Hello,

We sell hobby robot kits under our own brand and have them made under contract. For next year's arm and walking robot we need a digital metal-gear servo of the standard size. We expect to take 100,000 a year.

It has to fit brackets that are already in our customers' hands. Their opening is 41 × 20.5 mm, with M4 screws on a 49 × 10 mm pattern. The servo goes in tilted, lead end first. From the bracket's top face there is 35 mm free below and 20 mm above. Our horns have a 25-tooth bore for a 5.9 mm spline and an M3 screw. The servo should weigh no more than 75 g, because one joint carries the next.

At 7.4 V we need 20 kg·cm for two seconds, 375° a second without load, and 270° of controlled travel. It must also hold 2 kg at 30 mm from the output axis for as long as the robot stands. Play at the horn should stay under 1.5°. People turn the arms by hand with the power off, all the way round, and that must not break anything.

The supply is 6 to 7.4 V and gives up to 4 A per servo. Commands are pulses of 500 to 2,500 µs. The lead plugs onto three 0.64 mm square pins at 2.54 mm pitch. Children pull on leads, so it should take a tug of 30 N.

The robots run on dusty floors, and grit must not get in round the output. We don't claim any water rating.

We sell at about €18, so the servo should leave the factory for no more than €6. How and where you have it made is up to you.

Regards,
Product management

The designer's answer:

**1. What the brief asks in numbers**

- 20 kg·cm is 1.96 N·m. It is needed for 2 s.
- The lasting load is 2 kg × 9.81 × 0.030 m = 0.59 N·m.
- 375°/s is 62.5 rpm.
- The bracket leaves a case of about 40 × 20 mm. I take exactly that, with 0.5 mm a side in length and 0.25 mm in width.
- Gears, bearings and shaft are sized for 2.25 N·m, the most the drive gives at its current limit when its friction is low.

**2. One motor and one ratio for both torque and speed**

The largest round motor that leaves a wall in a 20 mm case is about Ø17. A brushed can motor of 17 × 20 mm gives 11.5 mN·m at 3.1 A and runs free at 17,800 rpm. A brushless motor would run cooler, but it needs three half-bridges and rotor sensing, which the €6 doesn't allow.

- Torque needs a ratio of at least 1.96 / (0.0115 × 0.65) = 262, at the lowest efficiency I expect.
- Speed allows at most 17,800 / 62.5 = 284.8, before the train's drag.

The teeth 9:51, 11:49, 10:35 and 11:33 give 265. That is only just above what the torque needs, and it leaves the motor 17,800 − 62.5 × 265 = 1,240 rpm to lose to the train's drag. The same motor wound for 16,600 rpm would need only 2.9 A, but grease and O-ring could slow it by no more than 40 rpm, and it would miss the speed.

**3. Four meshes on two pins**

- Three meshes would need 6.4:1 each. At 11 mm centres the last pinion would have a pitch diameter of 22 / 7.4 = 3.0 mm. That leaves under 0.5 mm round a 2 mm pin before any tooth is cut.
- Four meshes with every gear on its own axis would be 9 + 9 + 9 + 11 = 38 mm from motor to output. The room is 37.8 mm long, and the wheels have radii too.

So the train folds back and forth. The first and third gears share a centre pin at x = −1, and the second turns on an end pin at x = −10, directly over the motor. A hood Ø6.8 covers the motor pinion and carries the end pin. The second wheel is a hat with a Ø7.4 bore, which turns over the hood with 0.3 mm a side.

The pins limit the tooth counts. The first pinion has 11 teeth and keeps (2.79 − 2.03) / 2 = 0.38 mm between root and bore. Nine teeth would leave 0.08 mm.

**4. Steel where the force is**

The last mesh carries 2.25 N·m / 8.25 mm = 273 N on 4.0 mm of shared face. That is 137 MPa over face times module, before any form factor, so nylon and brass are out. Every gear after the first wheel is 16MnCr5, case-hardened. The first wheel sees only 11.5 mN·m / 1.35 mm = 8.5 N and is aluminium 7075, which saves weight and a hardening step. The motor pinion is brass.

Each compound gear is a pinion pressed into a toothed hole in its wheel. A one-piece gear would need room for the hob to run out beside the wheel, and the stack has none.

**5. An output that takes a pull from the side**

The mesh presses with 273 / cos 20° = 290 N. The bearings are 8.45 mm apart, so the lower takes about 220 N and the upper 70 N. A rod on a 24 mm horn pulls with 94 N. At 3 mm above the boss it adds up to 80 and 170 N.

Plain bushes would be cheaper, but 220 N on a 6 × 3 mm nylon seat is 12 MPa of rubbing contact, and wear there becomes play at the horn. I use two ball bearings: an MR126 inside the wheel, on a hollow post, and an MR128 on the hub.

The shaft is brass C260 and the wheel steel. Toothed seats carry the torque, and a riveted foot takes the pull of the horn screw. An O-ring 7 × 1, squeezed 15%, is meant to keep grit out of the upper bearing.

**6. Turning all the way round**

A stop inside the case would have to survive a hand on a long arm, so there is none. Spur gears can be driven backwards, and the sensor is an endless potentiometer. Its split blade springs into a slot in the output shaft, so it reads the output itself. A magnetic encoder would wear less, but the price decides for the potentiometer.

**7. A case that carries heat and holds gear centres**

At stall the winding makes 3.1² × 1.87 Ω = 18 W. An all-nylon case would keep that in. A fully milled aluminium case would spend the budget on machining. So only the middle is aluminium, 6063 extruded with the motor seat, screw channels and ports in its section. The seat is bored to Ø17.4, and heat paste fills 0.2 mm round the can.

The covers and the gear deck are PA6-GF30. The deck locates motor, pins, post and potentiometer in one moulding. Keys at its ends stand between the top cover's corner bosses and take the gears' side load.

**8. Board and cables**

One board lies flat over the bottom cover and is soldered to the motor's tags. It limits the current to 3.1 A and falls back to 0.97 A after 2 s. Before it reverses the motor, it brakes it by shorting it through the bridge, until the potentiometer turns slower than 20°/s. Reversed at full speed, the motor would draw nearly 2 × 3.7 = 7.4 A, and the supply gives 4 A. The braking costs a moment at each reversal. A hanging load can keep the shorted motor turning: 0.59 N·m gives it 0.59 / 265 × 0.65 = 1.45 mN·m, and as it brakes with 13.7 mN·m at 403°/s, the output sinks at 1.45 / 13.7 × 403 = 43°/s. So the braking ends after 0.1 s at the latest. If the output still turns faster than 20°/s then, the controller raises the reverse voltage from zero over 0.05 s, which gives the current limit time to act. The lead is soldered into the board, and a soft moulding clamped in the case wall is there to take a tug. Three short wires with a slack loop reach the potentiometer. No wire crosses a moving joint.

**Making 100,000 a year**

- Covers and deck: injection moulded in two-plate moulds. The deck's hood is opened by the core through the plate, so it needs no slide.
- Middle case: extruded, sawn, milled at both ends, bored, tapped and anodised.
- Wheels and pinions: turned and hobbed from bar. Wheels are broached for their pinions, and steel gears are case-hardened.
- Output wheel: bearing seat, journal and seal land ground after the shaft is in.
- Output shaft: turned from drawn spline rod.
- Pins: cut from 100Cr6 wire, hardened and ground. Bushes: turned brass.
- Strain relief: TPU moulded onto the lead.
- Control board: two-layer FR4. Label: cut from PET film.
- Bought: motor, potentiometer, bearings, O-ring, screws, socket.

**Assembly and service**

1. Press the pinions into their wheels. Press and rivet the output shaft, then fit both bearings.
2. Press the bushes into deck and cover, and the motor pinion onto its shaft. Slide the first gear under the hood, press in the pins and screw on the motor.
3. Add the second gear, then lower the output and third gear together, in mesh. Grease the train.
4. Fit the O-ring and the top cover. Push the potentiometer in from below at mid-travel.
5. Lower the gearbox onto the sleeve and drive the two top screws.
6. Solder in the board, seat the strain relief, and close the bottom cover with four long screws.

For service, those four screws open the board side. The sensor wires' slack lets the board be lifted once the motor tags are unsoldered.

**Check against the brief**

- Bracket: met for the body, 40 × 20 mm, with four Ø4.5 holes on 49 × 10. The soft relief stands out 6 mm, so tilting it through is to be tested.
- Height: met for the servo, 31.7 of 35 mm below the bracket face and 17.3 of 20 mm above. Over the spline, 2.7 mm are left for the horn's floor and screw head, which has to be checked on the buyer's horns.
- Horn: 25 teeth, 5.9 mm, M3. The tooth form is a compromise for serrations of 60° to 90°, so the fit is to be tested.
- Mass: planned at 65 g, to be weighed.
- 20 kg·cm for 2 s: to be tested. I expect 1.98 to 2.25 N·m from 6.2 V up, and less at 6 V.
- 375°/s: 17,800 / 265 = 67.2 rpm, or 403°/s, before drag. At 7.4 V the motor would stall at 13.7 mN·m, so the 1,240 rpm in hand allow 1,240 / 17,800 × 13.7 = 0.95 mN·m of drag at its shaft. The O-ring rubs with about 4 N at 3.5 mm, which is 0.08 mN·m there, and grease of 0.5 Pa·s in the first gear's bore adds 0.04. The greased teeth, the bearings and the potentiometer have the rest. I expect that to be enough, but the drag is to be tested on a sample train.
- 270°, from pulses of 500 to 2,500 µs: met, ±135°.
- 2 kg at 30 mm for good: rated 0.6 N·m against 0.59. That is hardly any margin, so both the torque at 0.97 A and the heating are to be tested.
- Play: estimated at 1°, to be tested.
- Turning by hand: all the way round is met, as there is no stop. A sudden jerk, which loads the gears with the rotor's inertia, is to be tested. Turned faster than 403°/s, the motor also gives more than 7.4 V back to the board, whose parts must be chosen to stand it.
- Supply: met at stall, 3.1 A. Until the limit acts it is 7.4 V / (1.87 + 0.13) Ω = 3.7 A, with 0.13 Ω for bridge and lead. To stay within 4 A even when it reverses from 20°/s, it takes at least 7.4 × (1 + 20 / 403) / 4 = 1.94 Ω in all, so the winding's lowest resistance has to be agreed with the motor's maker. The plug's contacts are rated 3 A for good and carry the 3.1 A for only 2 s. The peak at a sudden reversal, when the motor's own voltage adds to the supply, is to be tested. As the motor is first braked to 20°/s, I expect at most 3.7 × (1 + 20 / 403) = 3.9 A. Where a load keeps it faster, the reverse voltage rises slowly, and I expect little more than the limit of 3.1 A.
- Plug: met, three ways at 2.54 mm.
- 30 N tug: about 1.7 MPa on the relief's shoulders, to be tested.
- Grit: O-ring at the output, to be tested. The case seams have no gaskets.
- Volume: every process suits 100,000 a year.
- €6: not costed, so not shown. Parts and assembly must be priced before release. Brushed motor, potentiometer, moulded covers and extruded sleeve serve it.

The lower end of the output is the tightest spot. With a 24 mm horn pulled the worst way at full stall, the lower bearing sees about 300 N against a static rating of 295 N. That is 2% over, but the rating marks a dent of about a ten-thousandth of the ball's diameter, not a break. I accept it for an output that turns so slowly, and its play and smooth running after such loads are to be tested. The nylon post inside it then bends with 24 MPa before the notch effect at its root, which is to be tested. A larger bearing would thin the wheel's rim, which is only 1.4 mm under the tooth roots.

design.py (build123d, millimetres) builds the pieces and their assembly, and ends with product, the parts list, where each made piece names the folder of its shop programs. Its other words: bodies: what moves as one, the first standing still; joins: how the copies of a body hold; joints: a tree, each at 0 in the pose drawn; couples: gears, screws, belts and cables; cables: drawn only; order: each copy with the way it comes from, and how far; show: about six seconds of the product at work; yearly: how many are made in a year; spec: the ratings, loads, sizes and flows of such a product; drives: what moves each axis; tools: tool points with their payload. Part 1 of 2:

FILE: design.py
"""Standard-size digital servo: 270 degrees, 20 kg cm, four metal meshes, two ball bearings, aluminium middle case."""

import math
from collections import namedtuple

from build123d import *


# ---- Case. The length lies along x, with the output and the lead at +x.
case_l, case_w, case_r = 40, 20, 1.2
bottom_h, sleeve_h, cover_h = 3.5, 24.5, 12.5
seam = bottom_h + sleeve_h  # the gearbox's heights count from this joint
wall, draft, lead_in, inside_r = 1.1, 0.5, 0.3, 0.3
room_l, room_w, room_r = case_l - 2 * wall, case_w - 2 * wall, 1.4  # register of all four case parts
register_play = 0.15  # a side: room for the mouldings' scatter and swelling
spigot_l, spigot_w = room_l - 2 * register_play, room_w - 2 * register_play
screw_x, screw_y = 17.5, 7.5
corners = [(i * screw_x, j * screw_y) for i in (-1, 1) for j in (-1, 1)]
top_screw_x, top_screw_y = 3.8, 7.8  # one each side of the boss
top_screws = [(top_screw_x, j * top_screw_y) for j in (-1, 1)]

# ---- Gear train: 9:51, 11:49, 10:35 and 11:33 give 265:1
# All gears after the first wheel are case-hardened steel. Teeth, bores and thrust faces run in 0.15 g of lithium EP grease, NLGI 2.
# At 2.25 N m the last three meshes press with 1300, 1900 and 1800 MPa (the case bears 2400), at 0.6 N m with 1000 at most (1500 for good).
pressure_angle, shift = 20, 0.4
backlash, fast_backlash = 0.015, 0.035  # off one gear's teeth; the three compound wheels take more, which the output hardly feels
topped = 0.9  # a hardened pinion's addendum in modules: its tips are wide enough to keep a soft core
Gear = namedtuple("Gear", "module teeth shift backlash addendum", defaults=(backlash, 1))
motor_pinion, first_wheel = Gear(0.3, 9, shift), Gear(0.3, 51, -shift, fast_backlash)  # 0.3 is the finest hob
first_pinion, second_wheel = Gear(0.3, 11, shift, addendum=topped), Gear(0.3, 49, -shift, fast_backlash)
second_pinion, third_wheel = Gear(0.4, 10, shift, addendum=topped), Gear(0.4, 35, -shift, fast_backlash)
third_pinion, output_wheel = Gear(0.5, 11, shift, addendum=topped), Gear(0.5, 33, -shift)


def tip_d(gear):
    return gear.module * (gear.teeth + 2 * gear.addendum + 2 * gear.shift)


def root_d(gear):
    return gear.module * (gear.teeth - 2.5 + 2 * gear.shift)


def centres(pinion, wheel):
    return pinion.module * (pinion.teeth + wheel.teeth) / 2


output_x = 10
centre_x = output_x - centres(third_pinion, output_wheel)
motor_x = centre_x - centres(motor_pinion, first_wheel)  # the end pin stands over the motor

# ---- Gear deck, pins and bushes
deck_t, deck_sunk = 2.2, 1.2
deck_top = deck_t - deck_sunk
deck_notch_d = 2.4
sprue_x, sprue_d, sprue_taper = 2.6, 2.4, 1  # the sprue's stub hangs free between motor seat and potentiometer, so no scar lies on the register
hood_d, hood_roof, hood_top, hood_open = 6.8, 3.4, 5.7, 0.9
post_bore, post_shoulder_d, post_foot_d, post_root_r = 3.3, 7.6, 11, 0.1  # the root's radius stays inside the bearing's corner
pot_boss_d, pot_pilot_d, pot_collar_play = 3.4, 1.35, 0.1
# Each pin is pressed into its deck bush and stands upright; the gears turn on it, and the cover's bush slips over it.
pin_d, pin_press, pin_slip, pin_play = 2, 0.02, 0.01, 0.03  # in the deck's bush, the cover's and the gears: 1 degree of backlash in all
pin_bore = pin_d + pin_play
bore_lead = 0.17  # a bore's mouth widens so much a side, at 30 degrees
end_float, end_play = 0.2, 0.05  # a stack's whole float between deck and cover, and the gap under each gear
Bush = namedtuple("Bush", "d length bore")
deck_bush, cover_bush = Bush(4.5, 1.7, pin_d - pin_press), Bush(5, 2, pin_d + pin_slip)  # 150 and 240 N at stall: 26 and 32 MPa on their seats
bush_press, bush_chamfer, bush_knurl = 0.04, 0.15, 0.12
collar_d, collar_top, bush_proud = 6.8, 1.2, 0.1
centre_bush_z = collar_top + bush_proud - deck_bush.length
end_bush_z = hood_top + 2 * bush_proud - deck_bush.length

# ---- Compound gears. A pinion's teeth are turned down to a seat and pressed into its wheel
seat_press, seat_flank_play, gear_chamfer = 0.02, 0.015, 0.1  # the seat is tight on its lands and free on its flanks
sink_angle, sink_over = 120, 0.3  # the countersink of a wheel's hole, and how much wider it is than the seat
motor_pinion_z, motor_pinion_len, motor_press, motor_flat = 1, 2, 0.01, 0.2
first_len, first_seat_d, first_face = 3.1, 3.6, 1
third_len, third_seat_d, third_seat_len, third_face = 6.6, 5.9, 2.1, 2
second_seat_d, second_seat_len, second_face = 4.4, 1.6, 1.4
hat_z, hat_d, hat_bore, hat_web = 2.7, 9.8, 7.4, 1.5
first_z = centre_bush_z + deck_bush.length + end_play
third_z = first_z + first_len + end_play
upper_bush_z = centre_bush_z + deck_bush.length + first_len + third_len + end_float
upper_bush_top = upper_bush_z + cover_bush.length
second_z = end_bush_z + deck_bush.length + end_play
second_len = upper_bush_z - end_bush_z - deck_bush.length - end_float
hat_h = second_z + second_seat_len - hat_z
centre_pin_len = upper_bush_top - centre_bush_z - end_float
end_pin_len = upper_bush_top - end_bush_z - end_float

# ---- Output. The spline is the 25T servo standard, 5.9 across, with an M3 horn screw.
spline_teeth, spline_d, spline_root_d, spline_top, spline_chamfer = 25, 5.9, 5.3, 21, 0.4
spline_land, spline_root_gap = 0.15, 0.1  # pointed teeth, which enter a horn's serrations of 60 to 90 degrees
rod_d = 6  # drawn spline rod
horn_thread, horn_pitch, horn_thread_len, horn_drill_len, horn_sink_d = 3, 0.5, 6, 8, 3.6
# MR126 below and MR128 above bear 295 and 274 N at rest. At stall they carry 220 and 70 N; the rod of a 24 horn adds 80 and 170 N at worst.
Bearing = namedtuple("Bearing", "bore d width inner_d outer_bore")
lower_bearing, upper_bearing = Bearing(6, 12, 3, 7.8, 10.2), Bearing(8, 12, 2.5, 9.1, 10.9)
bearing_press, bearing_slip, bearing_relief = 0.006, 0.02, 0.4
skirt_z, skirt_d, skirt_h, output_face = 3, 14.4, 1.4, 4.1
# The wheel's hub is the ground journal of bearing and seal. The third wheel runs in its neck, under the bearing's shoulder
hub_d, shoulder_d, shoulder_z, journal_z, journal_top, hub_top, output_seat_d = 7, 8.8, 11.3, 11.7, 14.4, 15.7, 5.7
stake_d, stake_angle, stake_stock = 6.5, 90, 0.2  # the shaft's foot is riveted into a countersink of the wheel, so the horn can't pull it out
seal_cord, gland_d, gland_h = 1, 8.7, 1.55  # an O-ring 7 x 1, squeezed 15%, keeps grit and splashes out of the upper bearing
slot_l, slot_w, slot_depth, slot_drill_len, slot_sink_d = 3.2, 2.3, 3, 4.4, 3.5  # drives the potentiometer
post_d, post_top = lower_bearing.bore - bearing_slip, skirt_z + lower_bearing.width
bearing_top = journal_z + upper_bearing.width + end_float
shaft_z = skirt_z + lower_bearing.width + bearing_relief
shaft_len, shaft_seat_len = spline_top - shaft_z, hub_top - shaft_z
horn_r = 30  # the outer hole of a long horn, which the user supplies

# ---- Top cover. The tabs have the standard servo pattern, four holes on 49 x 10.
tab_z, tab_t, tab_span, tab_w, tab_r = 3.7, 2.5, 54.4, 18.6, 1
mount_l, mount_w, mount_d, mount_slot = 49, 10, 4.5, 2.6
rib_t, rib_h, rib_flat, blend_r = 1.4, 1.4, 3, 0.2
hump_top, hump_foot_x, hump_top_x, hump_foot_r, hump_top_r, edge_r = 14.5, -17.6, -15.8, 9.4, 9, 0.3
low_step_d, low_step_top, high_step_d, high_step_top = 14.8, 15.9, 10.6, 17
shaft_hole_d = 6.5
field_x, field_drop, tongue_r, groove_w, groove_depth = -1.8, 0.2, 2.6, 1.1, 0.4
label_x, label_l, label_w, label_r, label_t = -9.5, 10.4, 16.8, 0.5, 0.2
label_z = hump_top - field_drop - label_t
top_pocket_d, top_pocket_z, top_hole_d = 3.9, 12.3, 1.8
ceiling, vault, vault_x, vault_r = cover_h - wall, 13, -15, 8
corner_boss_r, case_pilot_d, case_pilot_top = 1.8, 1.65, 11.2
bush_boss_d, top_pad_d, bearing_boss_d, tie_w, pocket_r = 7.2, 7, 13.8, 2, 0.4
strut_t, strut_y = 0.9, 7.7
crush_d, crush, crush_x, crush_y = 0.8, 0.04, 14, 4  # eight crush ribs centre the cover on the deck without play
crush_ribs = [(i * x, j * y) for i in (-1, 1) for j in (-1, 1)
              for x, y in ((crush_x, (spigot_w + crush_d) / 2 - crush), ((spigot_l + crush_d) / 2 - crush, crush_y))]
# A key at each end of the deck stands between two corner bosses and passes the gears' reaction to them; the low one lies under the second wheel
key_x, key_t, key_press, low_key_h, high_key_h = 18, 1.1, 0.02, 1.4, 2.8
key_w = 2 * (screw_y - corner_boss_r + (ceiling - deck_top) * math.tan(math.radians(draft)) + key_press)

# ---- Middle case, an extruded sleeve
sleeve_wall, horn_x, channel_slit, port_d = 1.2, -16.1, 1.5, 3.4
raw_seat_d, motor_seat_d = 16.8, 17.4  # as extruded and as bored; the deck alone locates the motor, and heat paste fills the gap
board_room, web_relief, web_relief_x = 2, 3, 1
top_thread, top_pitch, top_thread_len, top_drill_len = 1.6, 0.35, 4, 5.5

# ---- Bottom cover
floor_t, recess, recess_depth = 1.4, 5, 0.6
lip_t, lip_h, lip_l, lug_l, lug_y = 0.9, 0.8, 29, 1.6, 5.1
case_hole_d, head_bore_d, head_seat, foot_boss_d = 2.2, 3.5, 1.3, 4.4

# ---- Strain relief, lead and socket
# The relief is moulded onto the lead, and the bottom cover clamps its neck in the notch, so a pull doesn't reach the board.
neck_w, neck_h, neck_squeeze = 5.6, 4.8, 0.6
anchor_t, anchor_w, anchor_lip = 2, 8, 1.4  # the flange inside the sleeve
flange_t, flange_w, flange_h = 1, 7.2, 5.6
nose_l, nose_root, nose_tip, relief_r = 5, (6.4, 4.4), (5.4, 2.8), 0.5
lead_z = bottom_h + neck_h / 2
wire_d = 1.4
sensor_wire_d, slack_r, slack_y = 0.8, 2.6, -6
plug_pitch, plug_l, plug_h, plug_t = 2.54, 14, 7.9, 2.6  # three-way servo socket, 2.54 pitch
plug_nose_l, plug_step, plug_face_t, plug_cavity, plug_mouth = 9, 0.12, 0.8, 1.7, 1
window_x, window_l, window_h, lance_l, lance_gap = 4.4, 2, 1.4, 2.6, 0.2
contact_box, contact_box_l, contact_l, contact_pin, crimp_d = 1.6, 5.4, 11, 0.64, 1.2
plug_at, plug_angle = (35.9, -16.9), -3

# ---- Motor, potentiometer, board and screws
motor_d, motor_len, motor_bush_d, motor_bush_h, motor_shaft_d, motor_shaft_top = 17, 20, 4.5, 1.2, 1.5, 3.1
armature_d, armature_z, armature_len = 10.5, -16.5, 12.5
motor_screw_y, motor_thread_len, tag_y, tag_w, tag_t, tag_len = 5.2, 2.6, 4.5, 1.2, 0.3, 3.6
pot_size, pot_h, pot_collar_d, pot_collar_h, pot_shaft_d = 9.2, 4.6, 5.6, 0.8, 3
pot_screw_y, pot_ear_z, pot_ear_t, pot_ear_hole = 6.5, 3.4, 1, 1.9
blade_press, blade_slit, blade_lead = 0.08, 0.5, 0.4  # the potentiometer's split blade springs into the shaft's slot, without play
pot_lug_y, pot_lug_pitch, pot_lug_len = 3.6, 2, 2
board_l, board_w, board_t, board_notch, board_r = 33.2, 17.2, 1, (1.4, 3), 0.6
board_z = bottom_h + lip_h
tag_hole_d, sensor_hole_d, lead_hole_d = 1.5, 0.6, 0.9
tag_holes = [(motor_x, j * tag_y) for j in (1, -1)]
sensor_holes = [(output_x + i * pot_lug_pitch, 6.4) for i in (-1, 0, 1)]
lead_hole_x, lead_hole_pitch = 14.3, 2.1
lead_holes = [(lead_hole_x, j * lead_hole_pitch) for j in (-1, 0, 1)]
Screw = namedtuple("Screw", "d length head_d head_h point")
case_screw, top_screw = Screw(2, 34, 3.3, 1.2, 0.4), Screw(top_thread, 16, 3.2, 1.3, 0.2)
motor_screw, pot_screw = Screw(1.6, 4, 3.2, 1.3, 0.2), Screw(1.7, 6, 3.2, 1.4, 1.36)


def level(z):
    return Plane.XY.offset(z)


def polar(r, angle):
    return r * math.cos(angle), r * math.sin(angle)


def half_tooth(gear, r):
    """Half the angle that an involute tooth spans at radius r."""
    a = math.radians(pressure_angle)
    b = math.acos(min(gear.module * gear.teeth / 2 * math.cos(a) / r, 1))
    at_pitch = (math.pi / 2 + 2 * gear.shift * math.tan(a) - gear.backlash / gear.module) / gear.teeth
    return at_pitch + (math.tan(a) - a) - (math.tan(b) - b)


def flank_radii(gear, outer, count):
    """Radii along a flank, from the root fillet outward."""
    foot = root_d(gear) / 2 + 0.22 * gear.module
    return [foot + (outer - foot) * k / (count - 1) for k in range(count)]


def tooth_gaps(gear):
    """All the gaps of a gear; a tooth stands on +x."""
    pitch, radii = 2 * math.pi / gear.teeth, flank_radii(gear, tip_d(gear) / 2 + 0.02, 7)
    near = [polar(r, half_tooth(gear, r)) for r in radii]
    far = [polar(r, pitch - half_tooth(gear, r)) for r in radii]
    with BuildSketch() as gap:
        with BuildLine():
            Spline(near)
            Polyline(near[-1], polar(radii[-1] + gear.module, pitch / 2), far[-1])
            Spline(far[::-1])
            ThreePointArc(far[0], polar(root_d(gear) / 2, pitch / 2), near[0])
        make_face()
    with BuildSketch() as gaps:
        with PolarLocations(0, gear.teeth):
            add(gap.sketch)
    return gaps.sketch


def seat_outline(pinion, seat_d):
    """The toothed hole that grips a pinion's seat."""
    pitch = 2 * math.pi / pinion.teeth
    flank = [(r, half_tooth(pinion, r) + seat_flank_play / r) for r in flank_radii(pinion, (seat_d - seat_press) / 2, 3)]
    tooth = [(r, -a) for r, a in flank] + [(flank[-1][0], 0)] + flank[::-1] + [(root_d(pinion) / 2 + 2 * seat_flank_play, pitch / 2)]
    return [polar(r, k * pitch + a) for k in range(pinion.teeth) for r, a in tooth]


def spline_outline(d, side_play=0.0):
    """The 25 straight-flanked teeth of the spline, out to the diameter d."""
    pitch = 2 * math.pi / spline_teeth
    foot = pitch * spline_root_d / 2 - spline_root_gap
    tip = foot + (spline_land - foot) * (d - spline_root_d) / (spline_d - spline_root_d)
    flank = [(spline_root_d / 2 + side_play, (foot + side_play) / spline_root_d), (d / 2, (tip + 2 * side_play) / d)]
    tooth = [(r, -a) for r, a in flank] + flank[::-1]
    return [polar(r, k * pitch + a) for k in range(spline_teeth) for r, a in tooth]


output_seat_outline = spline_outline(output_seat_d - seat_press, 0.01)


def half_section(points):
    """A turned piece's half section from (diameter, z) points."""
    with BuildSketch(Plane.XZ) as section:
        Polygon(*[(d / 2, z) for d, z in points], align=None)
    return section.sketch


def band(d, z0, z1, low=gear_chamfer, high=gear_chamfer):
    """(diameter, z) points of one outside diameter with its chamfers; negative chamfers open a bore's mouth."""
    start = [(d - 2 * low, z0), (d, z0 + abs(low))] if low else [(d, z0)]
    end = [(d, z1 - abs(high)), (d - 2 * high, z1)] if high else [(d, z1)]
    return start + end


def sink_depth(mouth_d, d, angle=sink_angle):
    """How far a countersink runs in before it has narrowed to the diameter d."""
    return (mouth_d - d) / 2 / math.tan(math.radians(angle / 2))


def drill_point(d):
    return d / 2 / math.tan(math.radians(70))


def stadium_end(x0, r):
    """Plan of the hump: square at x0, round about the output."""
    with BuildSketch() as plan:
        with BuildLine():
            Polyline((output_x, r), (x0, r), (x0, -r), (output_x, -r))
            ThreePointArc((output_x, -r), (output_x + r, 0), (output_x, r))
        make_face()
    return plan.sketch


def keyhole(x, r):
    """All that lies on the motor side of x, with a round tongue over the centre pin."""
    with BuildSketch() as plan:
        with Locations((x, 0)):
            Rectangle(case_l / 2, case_w, align=(Align.MAX, Align.CENTER))
        with Locations((field_x, 0)):
            Circle(r)
    return plan.sketch


def hump(top):
    """The hump over the gears up to a height, with its edges blended."""
    with BuildPart() as part:
        loft([level(cover_h) * stadium_end(hump_foot_x, hump_foot_r), level(hump_top) * stadium_end(hump_top_x, hump_top_r)], ruled=True)
        if top < hump_top:
            split(bisect_by=level(top), keep=Keep.BOTTOM)
        ramp_edges = [e for e in part.edges() if e.center().X < hump_top_x and cover_h + 0.5 < e.center().Z < top - 0.5]
        fillet(part.edges().group_by(Axis.Z)[-1] + ramp_edges, edge_r)
    return part.part


def tab_plate():
    with BuildPart() as tabs:
        with BuildSketch(level(tab_z)):
            RectangleRounded(tab_span, tab_w, tab_r)
            with GridLocations(mount_l, mount_w, 2, 2):
                Circle(mount_d / 2, mode=Mode.SUBTRACT)
            with GridLocations(tab_span, mount_w, 2, 2):
                Rectangle(tab_span - mount_l, mount_slot, mode=Mode.SUBTRACT)
        extrude(amount=tab_t, taper=draft)
        fillet(tabs.edges().group_by(Axis.Z)[-1], blend_r)
    return tabs.part


def tab_rib():
    """One rib through both tabs; its foot lies in them."""
    toe, knee, foot = tab_span / 2 - 0.3, case_l / 2 + rib_flat, -tab_t / 2
    with BuildPart() as rib:
        with BuildSketch(Plane.XZ) as side:
            with Locations((0, tab_z + tab_t)):
                Polygon((-toe, foot), (toe, foot), (toe, 0), (knee, rib_h), (-knee, rib_h), (-toe, 0), align=None)
            fillet(side.vertices().group_by(Axis.Y)[-1], 2 * rib_flat)
        extrude(amount=rib_t / 2, both=True)
        fillet(rib.edges().filter_by(Plane.XZ).filter_by_position(Axis.Z, tab_z + tab_t, cover_h), blend_r)
    return rib.part


def make_top_cover():
    with BuildPart() as cover:
        # Shell, drafted both ways from the parting under the tabs
        with BuildSketch(level(tab_z)) as plan:
            RectangleRounded(case_l, case_w, case_r)
        extrude(plan.sketch, cover_h - tab_z, taper=draft)
        fillet(cover.edges().group_by(Axis.Z)[-1], edge_r / 2)
        extrude(plan.sketch, -tab_z, taper=draft)
        # Hump over the gears, and the stepped boss
        add(hump(hump_top))
        for d, foot, top in ((low_step_d, hump_top, low_step_top), (high_step_d, low_step_top, high_step_top)):
            with BuildSketch(level(foot)):
                with Locations((output_x, 0)):
                    Circle(d / 2)
            extrude(amount=top - foot, taper=2 * draft)
            fillet(cover.edges().group_by(Axis.Z)[-1], edge_r)
        # Label field, its recess and the groove round it
        field = extrude(level(cover_h) * keyhole(field_x - groove_w, tongue_r), hump_top - cover_h, mode=Mode.PRIVATE)
        add(field - hump(hump_top - field_drop), mode=Mode.SUBTRACT)
        groove = keyhole(field_x, tongue_r + groove_w) - keyhole(field_x - groove_w, tongue_r)
        extrude(level(hump_top - groove_depth) * groove, 1, mode=Mode.SUBTRACT)
        with BuildSketch(level(label_z)):
            with Locations((label_x, 0)):
                RectangleRounded(label_l + 0.2, label_w + 0.2, label_r + 0.1)
        extrude(amount=1, mode=Mode.SUBTRACT)
        # Slotted tabs with their ribs
        add(tab_plate())
        add(tab_rib())
        tab_top = cover.edges().filter_by(Axis.Y).filter_by_position(Axis.Z, tab_z + tab_t - 0.01, tab_z + tab_t + 0.01)
        fillet(tab_top.filter_by_position(Axis.X, -case_l / 2, case_l / 2), inside_r)
        # Register for the deck, gear room between the corner bosses, and the vault under the hump
        with BuildSketch():
            RectangleRounded(room_l, room_w, room_r)
        extrude(amount=deck_top, mode=Mode.SUBTRACT)
        chamfer(cover.faces().sort_by(Axis.Z)[0].inner_wires()[0].edges(), lead_in)
        with BuildSketch(level(deck_top)):
            RectangleRounded(room_l, room_w, room_r)
        extrude(amount=ceiling - deck_top, taper=draft, mode=Mode.SUBTRACT)
        with BuildSketch(level(ceiling)):
            with GridLocations(2 * (screw_x + corner_boss_r), 2 * (screw_y + corner_boss_r), 2, 2):
                RectangleRounded(4 * corner_boss_r, 4 * corner_boss_r, corner_boss_r)
            RectangleRounded(room_l + wall, room_w + wall, case_r, mode=Mode.INTERSECT)
        extrude(amount=deck_top - ceiling, taper=draft)
        fillet(cover.edges().filter_by_position(Axis.Z, ceiling - 0.01, ceiling + 0.01), inside_r)
        with BuildSketch(level(ceiling)) as pockets:
            add(stadium_end(vault_x, vault_r))
            with Locations(*top_screws):
                Circle(top_pad_d / 2, mode=Mode.SUBTRACT)
            with Locations((centre_x, 0), (motor_x, 0)):
                Circle(bush_boss_d / 2, mode=Mode.SUBTRACT)
            with Locations((output_x, 0)):
                Circle(bearing_boss_d / 2, mode=Mode.SUBTRACT)
                Rectangle(output_x - centre_x, tie_w, align=(Align.MAX, Align.CENTER), mode=Mode.SUBTRACT)
            fillet([v for v in pockets.vertices() if is_sharp(pockets.sketch_local, v)], pocket_r)
        extrude(amount=vault - ceiling, taper=4 * draft, mode=Mode.SUBTRACT)
        fillet(cover.edges().filter_by_position(Axis.Z, vault - 0.01, vault + 0.01), inside_r)
        # A strut on each side of a top screw carries its pull down through the deck to the sleeve
        with BuildSketch(level(ceiling)):
            with GridLocations(0, strut_y + room_w / 2 + wall / 2, 1, 2):
                with Locations(*[(top_screw_x + i * (top_hole_d + strut_t + 0.1) / 2, 0) for i in (-1, 1)]):
                    Rectangle(strut_t, room_w / 2 + wall / 2 - strut_y)
        extrude(amount=deck_top - ceiling, taper=draft)
        # Crush ribs
        rib_top_d = crush_d + 2 * (ceiling - lead_in) * math.tan(math.radians(draft))
        crush_rib = half_section([(0, 0), (crush_d - 2 * lead_in, 0), (crush_d, lead_in), (crush_d, deck_top), (rib_top_d, ceiling), (0, ceiling)])
        for x, y in crush_ribs:
            revolve(Pos(x, y) * crush_rib, Axis((x, y, 0), (0, 0, 1)))
        # Seats of the upper bearing, the seal and the pin bushes
        seat = band(upper_bearing.d + bearing_slip, ceiling, bearing_top, -lead_in, 0)
        gland = band(gland_d, bearing_top, bearing_top + gland_h, -lead_in, 0)
        hole = band(shaft_hole_d, bearing_top + gland_h, spline_top, 0, 0)
        bore = half_section([(0, ceiling), *seat, *gland, *hole, (0, spline_top)])
        revolve(Pos(output_x, 0) * bore, Axis((output_x, 0, 0), (0, 0, 1)), mode=Mode.SUBTRACT)
        bush_seat = half_section([(0, ceiling), *band(cover_bush.d - bush_press, ceiling, upper_bush_top, -bush_chamfer, 0), (0, upper_bush_top)])
        for x in (centre_x, motor_x):
            revolve(Pos(x, 0) * bush_seat, Axis((x, 0, 0), (0, 0, 1)), mode=Mode.SUBTRACT)
        # Pilots of the case screws, pockets and holes of the top screws
        with BuildSketch(level(deck_top)):
            with Locations(*corners):
                Circle(case_pilot_d / 2)
        extrude(amount=case_pilot_top - deck_top, taper=draft, mode=Mode.SUBTRACT)
        with BuildSketch(level(top_pocket_z)):
            with GridLocations(0, 2 * top_screw_y + top_pocket_d, 1, 2):
                with Locations((top_screw_x, 0)):
                    SlotCenterToCenter(top_pocket_d, top_pocket_d, rotation=90)
        extrude(amount=hump_top - top_pocket_z, mode=Mode.SUBTRACT)
        with BuildSketch(level(ceiling)):
            with Locations(*top_screws):
                Circle(top_hole_d / 2)
        extrude(amount=top_pocket_z - ceiling, mode=Mode.SUBTRACT)
    return cover.part


def sleeve_section():
    """The extrusion: a seat for the motor, four open screw channels and two screw ports."""
    channel_r = case_w / 2 - sleeve_wall - screw_y
    with BuildSketch() as voids:
        RectangleRounded(case_l - 2 * sleeve_wall, case_w - 2 * sleeve_wall, channel_r)
        with Locations((horn_x, 0)):
            Rectangle(motor_x - horn_x, case_w, align=(Align.MIN, Align.CENTER), mode=Mode.SUBTRACT)
        with BuildSketch(mode=Mode.SUBTRACT):
            with Locations((motor_x, 0)):
                Circle(motor_seat_d / 2 + sleeve_wall)
                Rectangle(case_l, case_l, align=(Align.MAX, Align.CENTER), mode=Mode.SUBTRACT)
        with Locations(*top_screws):
            Circle(port_d / 2, mode=Mode.SUBTRACT)
        with GridLocations(2 * screw_x + channel_r, 2 * screw_y + channel_r, 2, 2) as grid:
            channels = [place.position for place in grid.locations if place.position.X > 0]
        with Locations(*channels):
            RectangleRounded(3 * channel_r + 2 * sleeve_wall, 3 * channel_r + 2 * sleeve_wall, channel_r + sleeve_wall, mode=Mode.SUBTRACT)
        for x, y in corners[2:]:
            with Locations((x, y)):
                Circle(channel_r)
                Rectangle(3 * channel_r, channel_slit, rotation=math.copysign(45, y), align=(Align.MAX, Align.CENTER))
        with Locations((motor_x, 0)):
            Circle(raw_seat_d / 2)
    with BuildSketch() as section:
        RectangleRounded(case_l, case_w, case_r)
        add(voids.sketch, mode=Mode.SUBTRACT)
        fillet([v for v in section.vertices() if is_sharp(section.sketch, v)], 0.4)
    return section.sketch


def is_sharp(sketch, vertex):
    """Whether two edges of the sketch meet at an angle there."""
    point = Vector(vertex)
    ways = [e.tangent_at(t) for e in sketch.edges() for t in (0, 1) if (e.position_at(t) - point).length < 1e-5]
    return len(ways) == 2 and abs(ways[0].dot(ways[1])) < 0.99


def make_middle_case():
    with BuildPart() as sleeve:
        extrude(sleeve_section(), sleeve_h)
        # Registers for the deck and for the bottom cover with the board
        for z, depth in ((sleeve_h, -deck_sunk), (0, board_room)):
            with BuildSketch(level(z)):
                RectangleRounded(room_l, room_w, room_r)
            extrude(amount=depth, mode=Mode.SUBTRACT)
        ends = sleeve.faces().filter_by(Plane.XY).sort_by(Axis.Z)
        chamfer([edge for end in (ends[0], ends[-1]) for edge in end.inner_wires()[0].edges()], lead_in)
        # The motor seat is bored with the deck's register, and stands clear of the board's copper
        with Locations((motor_x, 0, sleeve_h)):
            Hole(motor_seat_d / 2)
        with BuildSketch():
            with Locations((-room_l / 2, 0)):
                RectangleRounded(web_relief_x + room_l / 2, room_w, room_r, align=(Align.MIN, Align.CENTER))
        extrude(amount=web_relief, mode=Mode.SUBTRACT)
        # Notch for the strain relief
        with Locations((case_l / 2, 0, 0)):
            Box(4 * sleeve_wall, neck_w, neck_h, align=(Align.CENTER, Align.CENTER, Align.MIN), mode=Mode.SUBTRACT)
        # Tapped ports
        with Locations(*[(x, y, sleeve_h - deck_sunk) for x, y in top_screws]):
            Cylinder(top_thread / 2, top_thread_len, align=(Align.CENTER, Align.CENTER, Align.MAX), mode=Mode.SUBTRACT)
            Cylinder((top_thread - top_pitch) / 2, top_drill_len, align=(Align.CENTER, Align.CENTER, Align.MAX), mode=Mode.SUBTRACT)
    return sleeve.part


def make_bottom_cover():
    inner_l, inner_w = spigot_l - 2 * lip_t, spigot_w - 2 * lip_t
    with BuildPart() as cover:
        with BuildSketch(level(bottom_h)):
            RectangleRounded(case_l, case_w, case_r)
        extrude(amount=-bottom_h, taper=draft)
        # Corner recesses
        with BuildSketch():
            with GridLocations(case_l, case_w, 2, 2):
                RectangleRounded(2 * recess, 2 * recess, case_r)
        extrude(amount=recess_depth, mode=Mode.SUBTRACT)
        fillet(cover.edges().group_by(Axis.Z)[0], blend_r)
        # Room for the board's parts, between the screw bosses
        with BuildSketch(level(bottom_h)):
            Rectangle(inner_l, inner_w)
            with GridLocations(case_l, case_w, 2, 2):
                RectangleRounded(2 * recess + wall, 2 * recess + wall, foot_boss_d / 2, mode=Mode.SUBTRACT)
        extrude(amount=floor_t - bottom_h, taper=2 * draft, mode=Mode.SUBTRACT)
        fillet(cover.edges().filter_by_position(Axis.Z, floor_t - 0.01, floor_t + 0.01), 2 * inside_r)
        # Lips and lugs locate it in the sleeve; the board lies on the lips
        with BuildSketch(level(bottom_h)):
            with GridLocations(0, spigot_w - lip_t, 1, 2):
                Rectangle(lip_l, lip_t)
            with GridLocations(spigot_l - lip_t, 2 * lug_y, 2, 2):
                Rectangle(lip_t, lug_l)
        extrude(amount=lip_h)
        rim = cover.edges().group_by(Axis.Z)[-1]
        chamfer([e for e in rim if abs(e.center().Y) > spigot_w / 2 - 0.1 or abs(e.center().X) > spigot_l / 2 - 0.1], lead_in)
        with Locations(*[Location((x, y, 0), (180, 0, 0)) for x, y in corners]):
            CounterBoreHole(case_hole_d / 2, head_bore_d / 2, head_seat)
    return cover.part


def hood_window():
    """Where the hood stands open toward the first wheel, about the motor's axis."""
    with BuildSketch() as window:
        Circle(hood_d / 2 + 0.3)
        with Locations((hood_open, 0)):
            Rectangle(case_w, case_w, align=(Align.MAX, Align.CENTER), mode=Mode.SUBTRACT)
        Circle((motor_bush_d + bearing_slip) / 2)
    return window.sketch


def bearing_post():
    """A conical foot braces the post and carries the bearing's inner ring; its flat lets the first wheel pass."""
    foot = [(post_foot_d, deck_top), *band(post_shoulder_d, skirt_z - bearing_relief, skirt_z, 0, 0)]
    seat = band(post_d, skirt_z, post_top, 0, lead_in)
    with BuildPart() as post:
        revolve(half_section([(0, deck_top), *foot, *seat, (0, post_top)]), Axis.Z)
        shoulder = post.edges().filter_by(GeomType.CIRCLE).filter_by_position(Axis.Z, skirt_z - 0.01, skirt_z + 0.01)
        fillet(shoulder.sort_by(SortBy.RADIUS)[0], post_root_r)
        split(bisect_by=Plane.YZ.offset(-lower_bearing.bore / 2))
    return post.part


def make_gear_deck():
    with BuildPart() as deck:
        with BuildSketch(level(-deck_sunk)):
            Rectangle(spigot_l, spigot_w)
            with GridLocations(2 * screw_x + deck_notch_d, 2 * screw_y + deck_notch_d, 2, 2):
                RectangleRounded(2 * deck_notch_d, 2 * deck_notch_d, deck_notch_d / 2, mode=Mode.SUBTRACT)
            with GridLocations(0, 2 * top_screw_y + top_hole_d, 1, 2):
                with Locations((top_screw_x, 0)):
                    SlotCenterToCenter(top_hole_d, top_hole_d, rotation=90, mode=Mode.SUBTRACT)
        extrude(amount=deck_t)
        rim = [e for e in deck.edges().filter_by(Plane.XY) if abs(e.center().Y) > spigot_w / 2 - 0.01 or abs(e.center().X) > spigot_l / 2 - 0.01]
        chamfer([e for e in rim if e.center().Z < 0], lead_in)
        # Hood over the motor pinion; it carries the end pin
        with BuildSketch(level(deck_top)):
            with Locations((motor_x, 0)):
                Circle(hood_d / 2)
        extrude(amount=hood_top - deck_top, taper=draft)
        fillet(deck.faces().filter_by(Plane.XY).group_by(Axis.Z)[1][0].inner_wires()[0].edges(), inside_r)
        extrude(Pos(motor_x, 0, -deck_sunk) * hood_window(), hood_roof + deck_sunk, mode=Mode.SUBTRACT)
        # Keys between the cover's corner bosses, with their lead-ins
        for x, height in ((-key_x, low_key_h), (key_x, high_key_h)):
            with BuildSketch(level(deck_top)):
                with Locations((x, 0)):
                    Rectangle(key_t, key_w)
            extrude(amount=height, taper=draft)
            ends = deck.edges(Select.LAST).group_by(Axis.Z)[-1].sort_by(Axis.Y)
            chamfer([ends[0], ends[-1]], lead_in)
        # Hollow post of the lower bearing, blended into the plate
        add(Pos(output_x, 0) * bearing_post())
        fillet(deck.edges(Select.LAST).filter_by_position(Axis.Z, deck_top - 0.01, deck_top + 0.01), inside_r)
        collar = band(pot_collar_d + pot_collar_play, -deck_sunk, pot_collar_h + 0.1 - deck_sunk, -lead_in, 0)
        bore = half_section([(0, -deck_sunk), *collar, *band(post_bore, collar[-1][1], post_top, 0, 0), (0, post_top)])
        revolve(Pos(output_x, 0) * bore, Axis((output_x, 0, 0), (0, 0, 1)), mode=Mode.SUBTRACT)
        # Seats of the deck bushes; a collar lengthens the centre one
        with BuildSketch(level(deck_top)):
            with Locations((centre_x, 0)):
                Circle(collar_d / 2)
        extrude(amount=collar_top - deck_top)
        for x, floor, mouth in ((centre_x, centre_bush_z, collar_top), (motor_x, end_bush_z, hood_top)):
            seat = half_section([(0, floor), *band(deck_bush.d - bush_press, floor, mouth, 0, -bush_chamfer), (0, mouth)])
            revolve(Pos(x, 0) * seat, Axis((x, 0, 0), (0, 0, 1)), mode=Mode.SUBTRACT)
        # Bosses of the potentiometer, holes of its screws and of the motor's
        with BuildSketch(level(-deck_sunk)):
            with Locations((output_x, pot_screw_y), (output_x, -pot_screw_y)):
                Circle(pot_boss_d / 2)
        extrude(amount=-pot_ear_z, taper=draft)
        fillet([e for e in deck.edges(Select.LAST) if abs(e.center().Z + deck_sunk) < 0.01 and e.is_closed], inside_r / 2)
        with Locations((output_x, pot_screw_y), (output_x, -pot_screw_y)):
            Hole(pot_pilot_d / 2)
        with Locations((motor_x, motor_screw_y), (motor_x, -motor_screw_y)):
            Hole(top_hole_d / 2)
        # Stub of the sprue, cut level with the bosses
        with BuildSketch(level(-deck_sunk)):
            with Locations((sprue_x, 0)):
                Circle(sprue_d / 2)
        extrude(amount=-pot_ear_z, taper=sprue_taper)
    return deck.part


def make_strain_relief():
    """The lead runs along x; the origin lies in the sleeve's outer face."""
    with BuildPart() as relief:
        with BuildSketch(Plane.YZ):
            Rectangle(neck_w, neck_h + neck_squeeze)
        extrude(amount=-sleeve_wall)
        with BuildSketch(Plane.YZ.offset(-sleeve_wall)):
            with Locations((0, anchor_lip / 2)):
                RectangleRounded(anchor_w, neck_h + anchor_lip, relief_r)
        extrude(amount=-anchor_t)
        with BuildSketch(Plane.YZ):
            RectangleRounded(flange_w, flange_h, relief_r)
        extrude(amount=flange_t)
        for x, size in ((flange_t, nose_root), (flange_t + nose_l, nose_tip)):
            with BuildSketch(Plane.YZ.offset(x)):
                RectangleRounded(*size, relief_r)
        loft(ruled=True)
        fillet(relief.edges().group_by(Axis.X)[-1], edge_r)
        extrude(lead_way(), case_w, both=True, mode=Mode.SUBTRACT)
    return relief.part


def lead_way():
    with BuildSketch(Plane.YZ) as way:
        SlotOverall(3 * wire_d, wire_d)
    return way.sketch


def make_label():
    with BuildPart() as label:
        with BuildSketch():
            RectangleRounded(label_l, label_w, label_r)
        extrude(amount=label_t)
    return label.part


# ---- Turned outlines, as (diameter, z) from the lower end up
motor_pinion_outline = band(tip_d(motor_pinion), 0, motor_pinion_len)
first_pinion_outline = band(first_seat_d, 0, first_face, lead_in, 0) + band(tip_d(first_pinion), first_face, first_len, low=0)
second_pinion_outline = band(second_seat_d, 0, second_seat_len, lead_in, 0) + band(tip_d(second_pinion), second_seat_len, second_len, low=0)
third_pinion_outline = band(tip_d(third_pinion), 0, third_len - third_seat_len, high=0) + band(third_seat_d, third_len - third_seat_len, third_len, 0, lead_in)
first_wheel_outline = band(tip_d(first_wheel), 0, first_face)
second_wheel_outline = band(tip_d(second_wheel), 0, second_face) + band(hat_d, second_face, hat_h, 0, lead_in)
second_wheel_recess = band(hat_bore, 0, hat_h - hat_web, -gear_chamfer, 0)
third_wheel_outline = band(tip_d(third_wheel), 0, third_face)
output_hub_outline = [(d, z - skirt_z) for d, z in band(shoulder_d, shoulder_z, journal_z, 0, 0)
                      + band(upper_bearing.bore + bearing_press, journal_z, journal_top, 0, lead_in) + band(hub_d, journal_top, hub_top, 0, lead_in)]
output_wheel_outline = (band(skirt_d, 0, skirt_h, high=0) + band(tip_d(output_wheel), skirt_h, skirt_h + output_face)
                        + band(hub_d, skirt_h + output_face, shoulder_z - skirt_z, 0, 0) + output_hub_outline)
output_wheel_recess = (band(lower_bearing.d - bearing_press, 0, lower_bearing.width, -lead_in, 0)
                       + band(lower_bearing.outer_bore, lower_bearing.width, lower_bearing.width + bearing_relief, 0, 0))
output_shaft_outline = band(output_seat_d, -stake_stock, shaft_seat_len, lead_in, 0) + band(spline_d, shaft_seat_len, shaft_len, 0, spline_chamfer)
blank_sink_d = slot_sink_d + 2 * stake_stock * math.tan(math.radians(sink_angle / 2))
stake_cone = [(stake_d, 0), (slot_sink_d, sink_depth(stake_d, slot_sink_d, stake_angle))]


def bush_outline(bush):
    return band(bush.d, 0, bush.length, bush_chamfer, bush_chamfer)


def pinion_part(gear, outline):
    length, mouth = outline[-1][1], pin_bore + 2 * bore_lead
    with BuildPart() as pinion:
        revolve(half_section([(pin_bore, lead_in), (mouth, 0), *outline, (mouth, length), (pin_bore, length - lead_in)]), Axis.Z)
        extrude(tooth_gaps(gear), length, mode=Mode.SUBTRACT)
    return pinion.part


def wheel_part(gear, outline, hole, mouth_d, entry, recess=()):
    """The toothed hole is countersunk to mouth_d at the end from which its pinion or shaft enters, "+Z" or "-Z"."""
    height = outline[-1][1]
    inside = [(0, recess[-1][1]), *recess[::-1]] if recess else [(0, 0)]
    face, inward = (height, -1) if entry == "+Z" else (0, 1)
    with BuildPart() as wheel:
        revolve(half_section([*inside, *outline, (0, height)]), Axis.Z)
        revolve(half_section([(0, face), (mouth_d, face), (0, face + inward * sink_depth(mouth_d, 0))]), Axis.Z, mode=Mode.SUBTRACT)
        extrude(tooth_gaps(gear), height, mode=Mode.SUBTRACT)
        with BuildSketch():
            Polygon(*hole, align=None)
        extrude(amount=height, mode=Mode.SUBTRACT)
    return wheel.part


def motor_pinion_hole():
    """It is pressed over the flat of the motor's shaft."""
    with BuildSketch() as hole:
        Circle((motor_shaft_d - motor_press) / 2)
        with Locations((motor_shaft_d / 2 - motor_flat, 0)):
            Rectangle(motor_shaft_d, motor_shaft_d, align=(Align.MIN, Align.CENTER), mode=Mode.SUBTRACT)
    return hole.sketch


def make_motor_pinion():
    with BuildPart() as pinion:
        revolve(half_section([(0, 0), *motor_pinion_outline, (0, motor_pinion_len)]), Axis.Z)
        extrude(tooth_gaps(motor_pinion), motor_pinion_len, mode=Mode.SUBTRACT)
        extrude(motor_pinion_hole(), motor_pinion_len, mode=Mode.SUBTRACT)
    return pinion.part


def make_first_pinion():
    return pinion_part(first_pinion, first_pinion_outline)


def make_second_pinion():
    return pinion_part(second_pinion, second_pinion_outline)


def make_third_pinion():
    return pinion_part(third_pinion, third_pinion_outline)


def make_first_wheel():
    return wheel_part(first_wheel, first_wheel_outline, seat_outline(first_pinion, first_seat_d), first_seat_d + sink_over, "+Z")


def make_second_wheel():
    return wheel_part(second_wheel, second_wheel_outline, seat_outline(second_pinion, second_seat_d), second_seat_d + sink_over, "+Z", second_wheel_recess)


def make_third_wheel():
    return wheel_part(third_wheel, third_wheel_outline, seat_outline(third_pinion, third_seat_d), third_seat_d + sink_over, "-Z")


def make_output_wheel():
    recess = output_wheel_recess + [(d, shaft_z - skirt_z + z) for d, z in stake_cone]
    return wheel_part(output_wheel, output_wheel_outline, output_seat_outline, output_seat_d, "+Z", recess)


def drive_slot():
    with BuildSketch() as slot:
        Circle(slot_l / 2)
        Rectangle(2 * slot_l, slot_w, mode=Mode.INTERSECT)
    return slot.sketch


def output_shaft_blank():
    """Turned from drawn spline rod; its teeth drive the horn above, and are pressed into the wheel's hub below."""
    core_d = horn_thread - horn_pitch
    pilot = [(0, slot_drill_len + drill_point(slot_w)), (slot_w, slot_drill_len), (slot_w, sink_depth(slot_sink_d, slot_w)), (blank_sink_d, -stake_stock)]
    tapped = [(horn_sink_d, shaft_len), (horn_thread, shaft_len - sink_depth(horn_sink_d, horn_thread)), (horn_thread, shaft_len - horn_thread_len),
              (core_d, shaft_len - horn_thread_len), (core_d, shaft_len - horn_drill_len), (0, shaft_len - horn_drill_len - drill_point(core_d))]
    with BuildPart() as shaft:
        with BuildSketch(level(-stake_stock)):
            Polygon(*spline_outline(rod_d), align=None)
        extrude(amount=stake_stock + shaft_len)
        revolve(half_section([*pilot, *output_shaft_outline, *tapped]), Axis.Z, mode=Mode.INTERSECT)
        extrude(drive_slot(), slot_depth, mode=Mode.SUBTRACT)
    return shaft.part


def make_output_shaft():
    """As riveted: the blank's lip has filled the wheel's countersink."""
    with BuildPart() as shaft:
        add(output_shaft_blank())
        split(bisect_by=Plane.XY)
        revolve(half_section([(blank_sink_d, 0), (stake_d, 0), (blank_sink_d, sink_depth(stake_d, blank_sink_d, stake_angle))]), Axis.Z)
    return shaft.part


def bush_part(size):
    """The pin enters from the upper end."""
    mouth = [(size.bore + 2 * bore_lead, size.length), (size.bore, size.length - lead_in)]
    with BuildPart() as bush:
        revolve(half_section([(size.bore, 0), *bush_outline(size), *mouth]), Axis.Z)
    return bush.part


def make_pin_bush():
    return bush_part(cover_bush)


def make_deck_bush():
    return bush_part(deck_bush)


def pin_part(length):
    with BuildPart() as pin:
        with BuildSketch():
            Circle(pin_d / 2)
        extrude(amount=length)
        chamfer(pin.edges().filter_by(GeomType.CIRCLE), lead_in)
    return pin.part


def make_centre_pin():
    return pin_part(centre_pin_len)


def make_end_pin():
    return pin_part(end_pin_len)


def board_outline():
    with BuildSketch() as outline:
        Rectangle(board_l, board_w)
        with GridLocations(board_l, board_w, 2, 2):
            Rectangle(2 * board_notch[0], 2 * board_notch[1], mode=Mode.SUBTRACT)
        fillet(outline.vertices(), board_r)
    return outline.sketch


def make_control_board():
    with BuildPart() as board:
        extrude(board_outline(), board_t)
        with Locations(*tag_holes):
            Hole(tag_hole_d / 2)
        with Locations(*sensor_holes):
            Hole(sensor_hole_d / 2)
        with Locations(*lead_holes):
            Hole(lead_hole_d / 2)
    return board.part


# ---- Bought parts
def make_motor():
    """The origin lies in the front face."""
    way = motor_shaft_d + 0.04
    room = band(armature_d + 0.6, armature_z - 0.5, armature_z + armature_len + 0.5, 0, 0)
    with BuildPart() as motor:
        revolve(half_section([(0, -motor_len - 1), *band(5, -motor_len - 1, -motor_len, lead_in, 0), *band(motor_d, -motor_len, 0, 0.5, 0.5),
                              *band(motor_bush_d, 0, motor_bush_h, 0, lead_in), (way, motor_bush_h), (way, room[-1][1]), *room[::-1], (way, room[0][1]),
                              (way, -motor_len), (0, -motor_len)]), Axis.Z)
        with Locations((0, motor_screw_y), (0, -motor_screw_y)):
            Cylinder(motor_screw.d / 2, motor_thread_len, align=(Align.CENTER, Align.CENTER, Align.MAX), mode=Mode.SUBTRACT)
        with Locations((0, tag_y, -motor_len), (0, -tag_y, -motor_len)):
            Box(tag_w, tag_t, tag_len, align=(Align.CENTER, Align.CENTER, Align.MAX))
    return motor.part


def make_motor_rotor():
    foot, flat_z, top = end_play - motor_len, motor_pinion_z + deck_sunk, motor_shaft_top + deck_sunk
    with BuildPart() as rotor:
        revolve(half_section([(0, foot), *band(motor_shaft_d, foot, top), (0, top)]), Axis.Z)
        with Locations((motor_shaft_d / 2 - motor_flat, 0, flat_z)):
            Box(motor_shaft_d, motor_shaft_d, top, align=(Align.MIN, Align.CENTER, Align.MIN), mode=Mode.SUBTRACT)
        with BuildSketch(level(armature_z)):
            Circle(armature_d / 2)
        extrude(amount=armature_len)
    return rotor.part


def make_potentiometer():
    """The origin lies in the face that bears on the deck."""
    with BuildPart() as pot:
        with BuildSketch():
            RectangleRounded(pot_size, pot_size, 1)
        extrude(amount=-pot_h)
        with BuildSketch(level(-pot_ear_z)):
            SlotCenterToCenter(2 * pot_screw_y, pot_boss_d, rotation=90)
            with Locations((0, pot_screw_y), (0, -pot_screw_y)):
                Circle(pot_ear_hole / 2, mode=Mode.SUBTRACT)
        extrude(amount=-pot_ear_t)
        with BuildSketch():
            Circle(pot_collar_d / 2)
        extrude(amount=pot_collar_h)
        with Locations((0, 0, pot_collar_h)):
            Hole(pot_shaft_d / 2 + bearing_slip, pot_h)
        with BuildSketch(level(-pot_h)):
            with Locations(*[(i * pot_lug_pitch, pot_lug_y) for i in (-1, 0, 1)]):
                Rectangle(1, tag_t)
        extrude(amount=-pot_lug_len)
    return pot.part


def make_potentiometer_shaft():
    foot, blade_z = pot_collar_h - pot_h + end_play, shaft_z + deck_sunk - lead_in
    tip = blade_z + slot_depth
    with BuildPart() as shaft:
        revolve(half_section([(0, foot), *band(pot_shaft_d, foot, tip, 0, lead_in), (0, tip)]), Axis.Z)
        # Two flats with their lead-ins, and the slit between the prongs
        with BuildSketch(Plane.YZ):
            flat = (slot_w + blade_press) / 2
            Polygon((flat, blade_z), (pot_shaft_d, blade_z), (pot_shaft_d, tip), (flat - blade_lead, tip), (flat, tip - blade_lead), align=None)
            mirror(about=Plane.YZ)
            with Locations((0, tip)):
                Rectangle(blade_slit, slot_depth, align=(Align.CENTER, Align.MAX))
        extrude(amount=pot_shaft_d, both=True, mode=Mode.SUBTRACT)
    return shaft.part


def make_shaft_seal():
    with BuildPart() as seal:
        Torus((hub_d + seal_cord) / 2, seal_cord / 2)
    return seal.part


def inner_ring_part(size):
    with BuildPart() as ring:
        revolve(half_section([*band(size.bore, 0, size.width, -0.1, -0.1)[::-1], *band(size.inner_d - 0.04, 0, size.width, 0, 0)]), Axis.Z)
    return ring.part


def outer_ring_part(size):
    cage = [(size.outer_bore, size.width), (size.outer_bore, size.width - 0.15), (size.inner_d, size.width - 0.15),
            (size.inner_d, 0.15), (size.outer_bore, 0.15), (size.outer_bore, 0)]
    with BuildPart() as ring:
        revolve(half_section([*band(size.d, 0, size.width), *cage]), Axis.Z)
    return ring.part


def make_inner_ring():
    return inner_ring_part(lower_bearing)


def make_outer_ring():
    return outer_ring_part(lower_bearing)


def make_upper_inner_ring():
    return inner_ring_part(upper_bearing)


def make_upper_outer_ring():
    return outer_ring_part(upper_bearing)


def screw_part(size):
    """A pan-head screw with a cross recess; the origin lies under the head."""
    with BuildPart() as screw:
        with BuildSketch():
            Circle(size.head_d / 2)
        extrude(amount=size.head_h)
        fillet(screw.edges().group_by(Axis.Z)[-1], size.head_h * 0.55)
        tip = max(size.d - 2 * size.point, size.d / 5)
        revolve(half_section([(0, -size.length), (tip, -size.length), (size.d, size.point - size.length), (size.d, 0), (0, 0)]), Axis.Z)
        for plane in (Plane.XZ, Plane.YZ):
            with BuildSketch(plane):
                with Locations((0, size.head_h)):
                    Trapezoid(size.head_d * 0.55, size.head_h * 0.7, 55, rotation=180, align=(Align.CENTER, Align.MIN))
            extrude(amount=size.d / 8, both=True, mode=Mode.SUBTRACT)
    return screw.part


def make_case_screw():
    return screw_part(case_screw)


def make_top_screw():
    return screw_part(top_screw)


def make_motor_screw():
    return screw_part(motor_screw)


def make_potentiometer_screw():
    return screw_part(pot_screw)


def make_socket_housing():
    """The mouth lies at x = 0, the three ways one above the other."""
    ways = [j * plug_pitch for j in (-1, 0, 1)]
    with BuildPart() as housing:
        with BuildSketch(Plane.YZ) as nose:
            Rectangle(plug_t, plug_h - 2 * plug_step)
            chamfer(nose.vertices().group_by(Axis.X)[-1], 0.5)  # keys it against going in reversed
        extrude(amount=plug_nose_l)
        with BuildSketch(Plane.YZ.offset(plug_nose_l)):
            RectangleRounded(plug_t + 2 * plug_step, plug_h, 0.2)
        extrude(amount=plug_l - plug_nose_l)
        for x, size in ((0, plug_mouth), (plug_face_t, plug_cavity)):
            with BuildSketch(Plane.YZ.offset(x)):
                with Locations(*[(0, z) for z in ways]):
                    Rectangle(size, size)
            extrude(amount=plug_l, mode=Mode.SUBTRACT)
        # A window and a lance over each contact
        with BuildSketch(Plane.XZ):
            with Locations(*[(window_x, z) for z in ways]):
                Rectangle(window_l, window_h)
                with Locations(*[((window_l + lance_l) / 2, j * (window_h - lance_gap) / 2) for j in (-1, 1)]):
                    Rectangle(lance_l, lance_gap)
        extrude(amount=plug_t, mode=Mode.SUBTRACT)
    return housing.part


def make_socket_contact():
    with BuildPart() as contact:
        with BuildSketch(Plane.YZ):
            Rectangle(contact_box, contact_box)
            Rectangle(contact_pin, contact_pin, mode=Mode.SUBTRACT)
        extrude(amount=contact_box_l)
        with BuildSketch(Plane.YZ.offset(contact_box_l)):
            Circle(crimp_d / 2)
        extrude(amount=contact_l - contact_box_l)
        with Locations((window_x - plug_face_t, -contact_box / 2, 0)):  # the latch stands in the window
            Box(window_l - 0.2, (plug_t - contact_box) / 2 - 0.1, window_h - 0.2, align=(Align.CENTER, Align.MAX, Align.CENTER))
    return contact.part

def meshed(turn, gear, mate, toward):
    """How far the mate is turned when it meshes with a gear that is turned so far; it lies in the direction toward."""
    return toward + 180 + 180 / mate.teeth - (turn - toward) * gear.teeth / mate.teeth


third_turn = meshed(0, output_wheel, third_pinion, 180)
second_turn = meshed(third_turn, third_wheel, second_pinion, 180)
first_turn = meshed(second_turn, second_wheel, first_pinion, 0)
motor_turn = meshed(first_turn, first_wheel, motor_pinion, 180)


def on_axis(x, height, turn=0):
    return Location((x, 0, seam + height), (0, 0, turn))


plug_place = Location((*plug_at, plug_h / 2), (0, 0, plug_angle))

# The middle wire of the coiled lead: x, y, z, and how far the flat cable has rolled onto its edge
lead_path = [(29.5, -0.2, 5.8, 0), (33.5, 0.5, 5.5, 8), (38.8, 2.7, 4.8, 25), (44.5, 5.4, 4, 48), (49.7, 7, 3.3, 70), (54.4, 7.1, 2.8, 85),
             (58.1, 5.6, 2.5, 90), (60.8, 2.2, 2.2, 90), (62, -3.6, 2.1, 90), (61.5, -10.3, 2.1, 90), (59.6, -16.7, 2.1, 90), (56.3, -21.8, 2.1, 90),
             (52.2, -25, 2.1, 90), (47.1, -26.8, 2.1, 90), (41.2, -26.5, 2.1, 90), (36.2, -24.2, 2.1, 90), (32.8, -20.6, 2.1, 90), (31.1, -16, 2.1, 90),
             (31.3, -11.2, 2.1, 90), (33.2, -7.2, 2.1, 90), (36.6, -4, 2.1, 90), (41.3, -1.7, 2.1, 90), (47, -0.9, 2.1, 90), (52.8, -2.1, 2.1, 90),
             (56.4, -5.6, 2.1, 90), (57.5, -10.9, 2.1, 90), (56.2, -16.6, 2.1, 90), (53.3, -20.6, 2.1, 90), (49.2, -23, 2.1, 90), (44.7, -23.8, 2.1, 90),
             (40.6, -23.1, 2.1, 90), (36.6, -21, 2.1, 90), (33.9, -17.2, 2.1, 90), (33.6, -12.4, 2.1, 90), (35.7, -8.2, 2.2, 90), (39.9, -4.7, 2.4, 90),
             (44.9, -3.2, 2.8, 90), (50.1, -4.4, 3.2, 90), (53.6, -8.3, 3.6, 90), (54.6, -12.8, 3.9, 90)]


def with_ways(points, first, last):
    """A cable's points on the case, each with the direction in which it is passed."""
    ways = [first, *[tuple((b - a).normalized()) for a, b in zip(points, points[2:])], last]
    return [["case", list(p), list(way)] for p, way in zip(points, ways)]


def lead_wire(side):
    """Side -1 is the black wire, 0 the red and 1 the white."""
    points = [Vector(*lead_holes[side + 1], board_z + board_t + wire_d / 2),
              *[Vector(case_l / 2 + x, side * wire_d, lead_z) for x in (-sleeve_wall - anchor_t, flange_t + nose_l)]]
    middle = [Vector(p[:3]) for p in lead_path]
    for k, (point, (*_, roll)) in enumerate(zip(middle, lead_path)):
        left = Vector(0, 0, 1).cross(middle[min(k + 1, len(middle) - 1)] - middle[max(k - 1, 0)]).normalized()
        points.append(point + (left * math.cos(math.radians(roll)) - Vector(0, 0, math.sin(math.radians(roll)))) * side * wire_d)
    points += [(plug_place * Pos(x, 0, -side * plug_pitch)).position for x in (plug_l, plug_face_t + contact_l)]
    into_plug = (*polar(-1, math.radians(plug_angle)), 0)
    through = with_ways(points, (1, 0, 0), into_plug)
    through[1][2], through[2][2], through[-2][2] = [1, 0, 0], [1, 0, 0], list(into_plug)
    return through


def sensor_wire(k):
    """From a lug to the board, in a loop that lets the board be lifted out"""
    (x, hole_y), lug_z = sensor_holes[k], seam - deck_sunk - pot_h - pot_lug_len
    down, out, back = [0, 0, -1], [0, -1, 0], [0, 1, 0]
    bends = [(pot_lug_y, 0, down), (pot_lug_y - slack_r, 1, out), (slack_y + slack_r, 1, out), (slack_y, 2, down),
             (slack_y + slack_r, 3, back), (hole_y - slack_r, 3, back), (hole_y, 4, down)]
    return [*[["case", [x, y, lug_z - drop * slack_r], way] for y, drop, way in bends], ["case", [x, hole_y, board_z + board_t], down]]


def made(folder, material, finish, **more):
    return {"folder": folder, "material": material, "finish": finish, **more}


def thread(male, d, pitch, start, end):
    return {"male": male, "d": d, "pitch": pitch, "from": list(start), "to": list(end)}


def hinge(name, moves, x, height, **more):
    return {"name": name, "type": "hinge", "on": "case", "moves": moves, "at": [x, 0, seam + height], "axis": [0, 0, 1], **more}


def put(copies, way, travel):
    return {"put": copies, "from": way, "travel": travel}


def numbered(name, count):
    return [f"{name}-{k + 1}" for k in range(count)]


up, down = [0, 0, 1], [0, 0, -1]
motor_name = "brushed DC motor 17 x 20, 7.4 V, 17800 rpm, 1.87 ohm, stall 11.5 mN m at 3.1 A, D shaft"
pot_name = "endless rotary potentiometer 5k linear, 320 degree track, split blade shaft"
lower_bearing_name, upper_bearing_name = "ball bearing MR126 6 x 12 x 3", "ball bearing MR128 8 x 12 x 2.5"
socket_name = "servo socket, 3-way 2.54 mm, with crimp contacts 3 A"
black = "#2b2e36 plastic"

if __name__ == "__main__":
    lower_bush, upper_bush = make_deck_bush(), make_pin_bush()
    long_screw, cover_screw, can_screw, ear_screw = make_case_screw(), make_top_screw(), make_motor_screw(), make_potentiometer_screw()
    contact = make_socket_contact()
    assembly = Compound(children=[
        Location((0, 0, bottom_h)) * make_middle_case(),  # Middle case-1
        Location() * make_bottom_cover(),  # Bottom cover-1
        on_axis(0, 0) * make_top_cover(),  # Top cover-1
        on_axis(0, 0) * make_gear_deck(),  # Gear deck-1
        on_axis(label_x, label_z) * make_label(),  # Label-1
        *[on_axis(x, z) * lower_bush for x, z in ((centre_x, centre_bush_z), (motor_x, end_bush_z))],  # Deck bush
        *[Location((x, 0, seam + upper_bush_top), (180, 0, 0)) * upper_bush for x in (centre_x, motor_x)],  # Pin bush
        on_axis(centre_x, centre_bush_z) * make_centre_pin(),  # Centre pin-1
        on_axis(motor_x, end_bush_z) * make_end_pin(),  # End pin-1
        on_axis(motor_x, -deck_sunk) * make_motor(),  # Motor-1
        on_axis(motor_x, -deck_sunk, motor_turn) * make_motor_rotor(),  # Motor rotor-1
        on_axis(motor_x, motor_pinion_z, motor_turn) * make_motor_pinion(),  # Motor pinion-1
        on_axis(centre_x, first_z, first_turn) * make_first_wheel(),  # First wheel-1
        on_axis(centre_x, first_z, first_turn) * make_first_pinion(),  # First pinion-1
        on_axis(motor_x, hat_z, second_turn) * make_second_wheel(),  # Second wheel-1
        on_axis(motor_x, second_z, second_turn) * make_second_pinion(),  # Second pinion-1
        on_axis(centre_x, third_z + third_len - third_seat_len, third_turn) * make_third_wheel(),  # Third wheel-1
        on_axis(centre_x, third_z, third_turn) * make_third_pinion(),  # Third pinion-1
        on_axis(output_x, skirt_z) * make_output_wheel(),  # Output wheel-1
        on_axis(output_x, shaft_z) * make_output_shaft(),  # Output shaft-1
        on_axis(output_x, skirt_z) * make_inner_ring(),  # Bearing inner ring-1
        on_axis(output_x, skirt_z) * make_outer_ring(),  # Bearing outer ring-1
        on_axis(output_x, journal_z) * make_upper_inner_ring(),  # Upper bearing inner ring-1
        on_axis(output_x, journal_z) * make_upper_outer_ring(),  # Upper bearing outer ring-1
        on_axis(output_x, journal_top + seal_cord / 2) * make_shaft_seal(),  # Shaft seal-1
        on_axis(output_x, -deck_sunk) * make_potentiometer(),  # Potentiometer-1
        on_axis(output_x, -deck_sunk) * make_potentiometer_shaft(),  # Potentiometer shaft-1
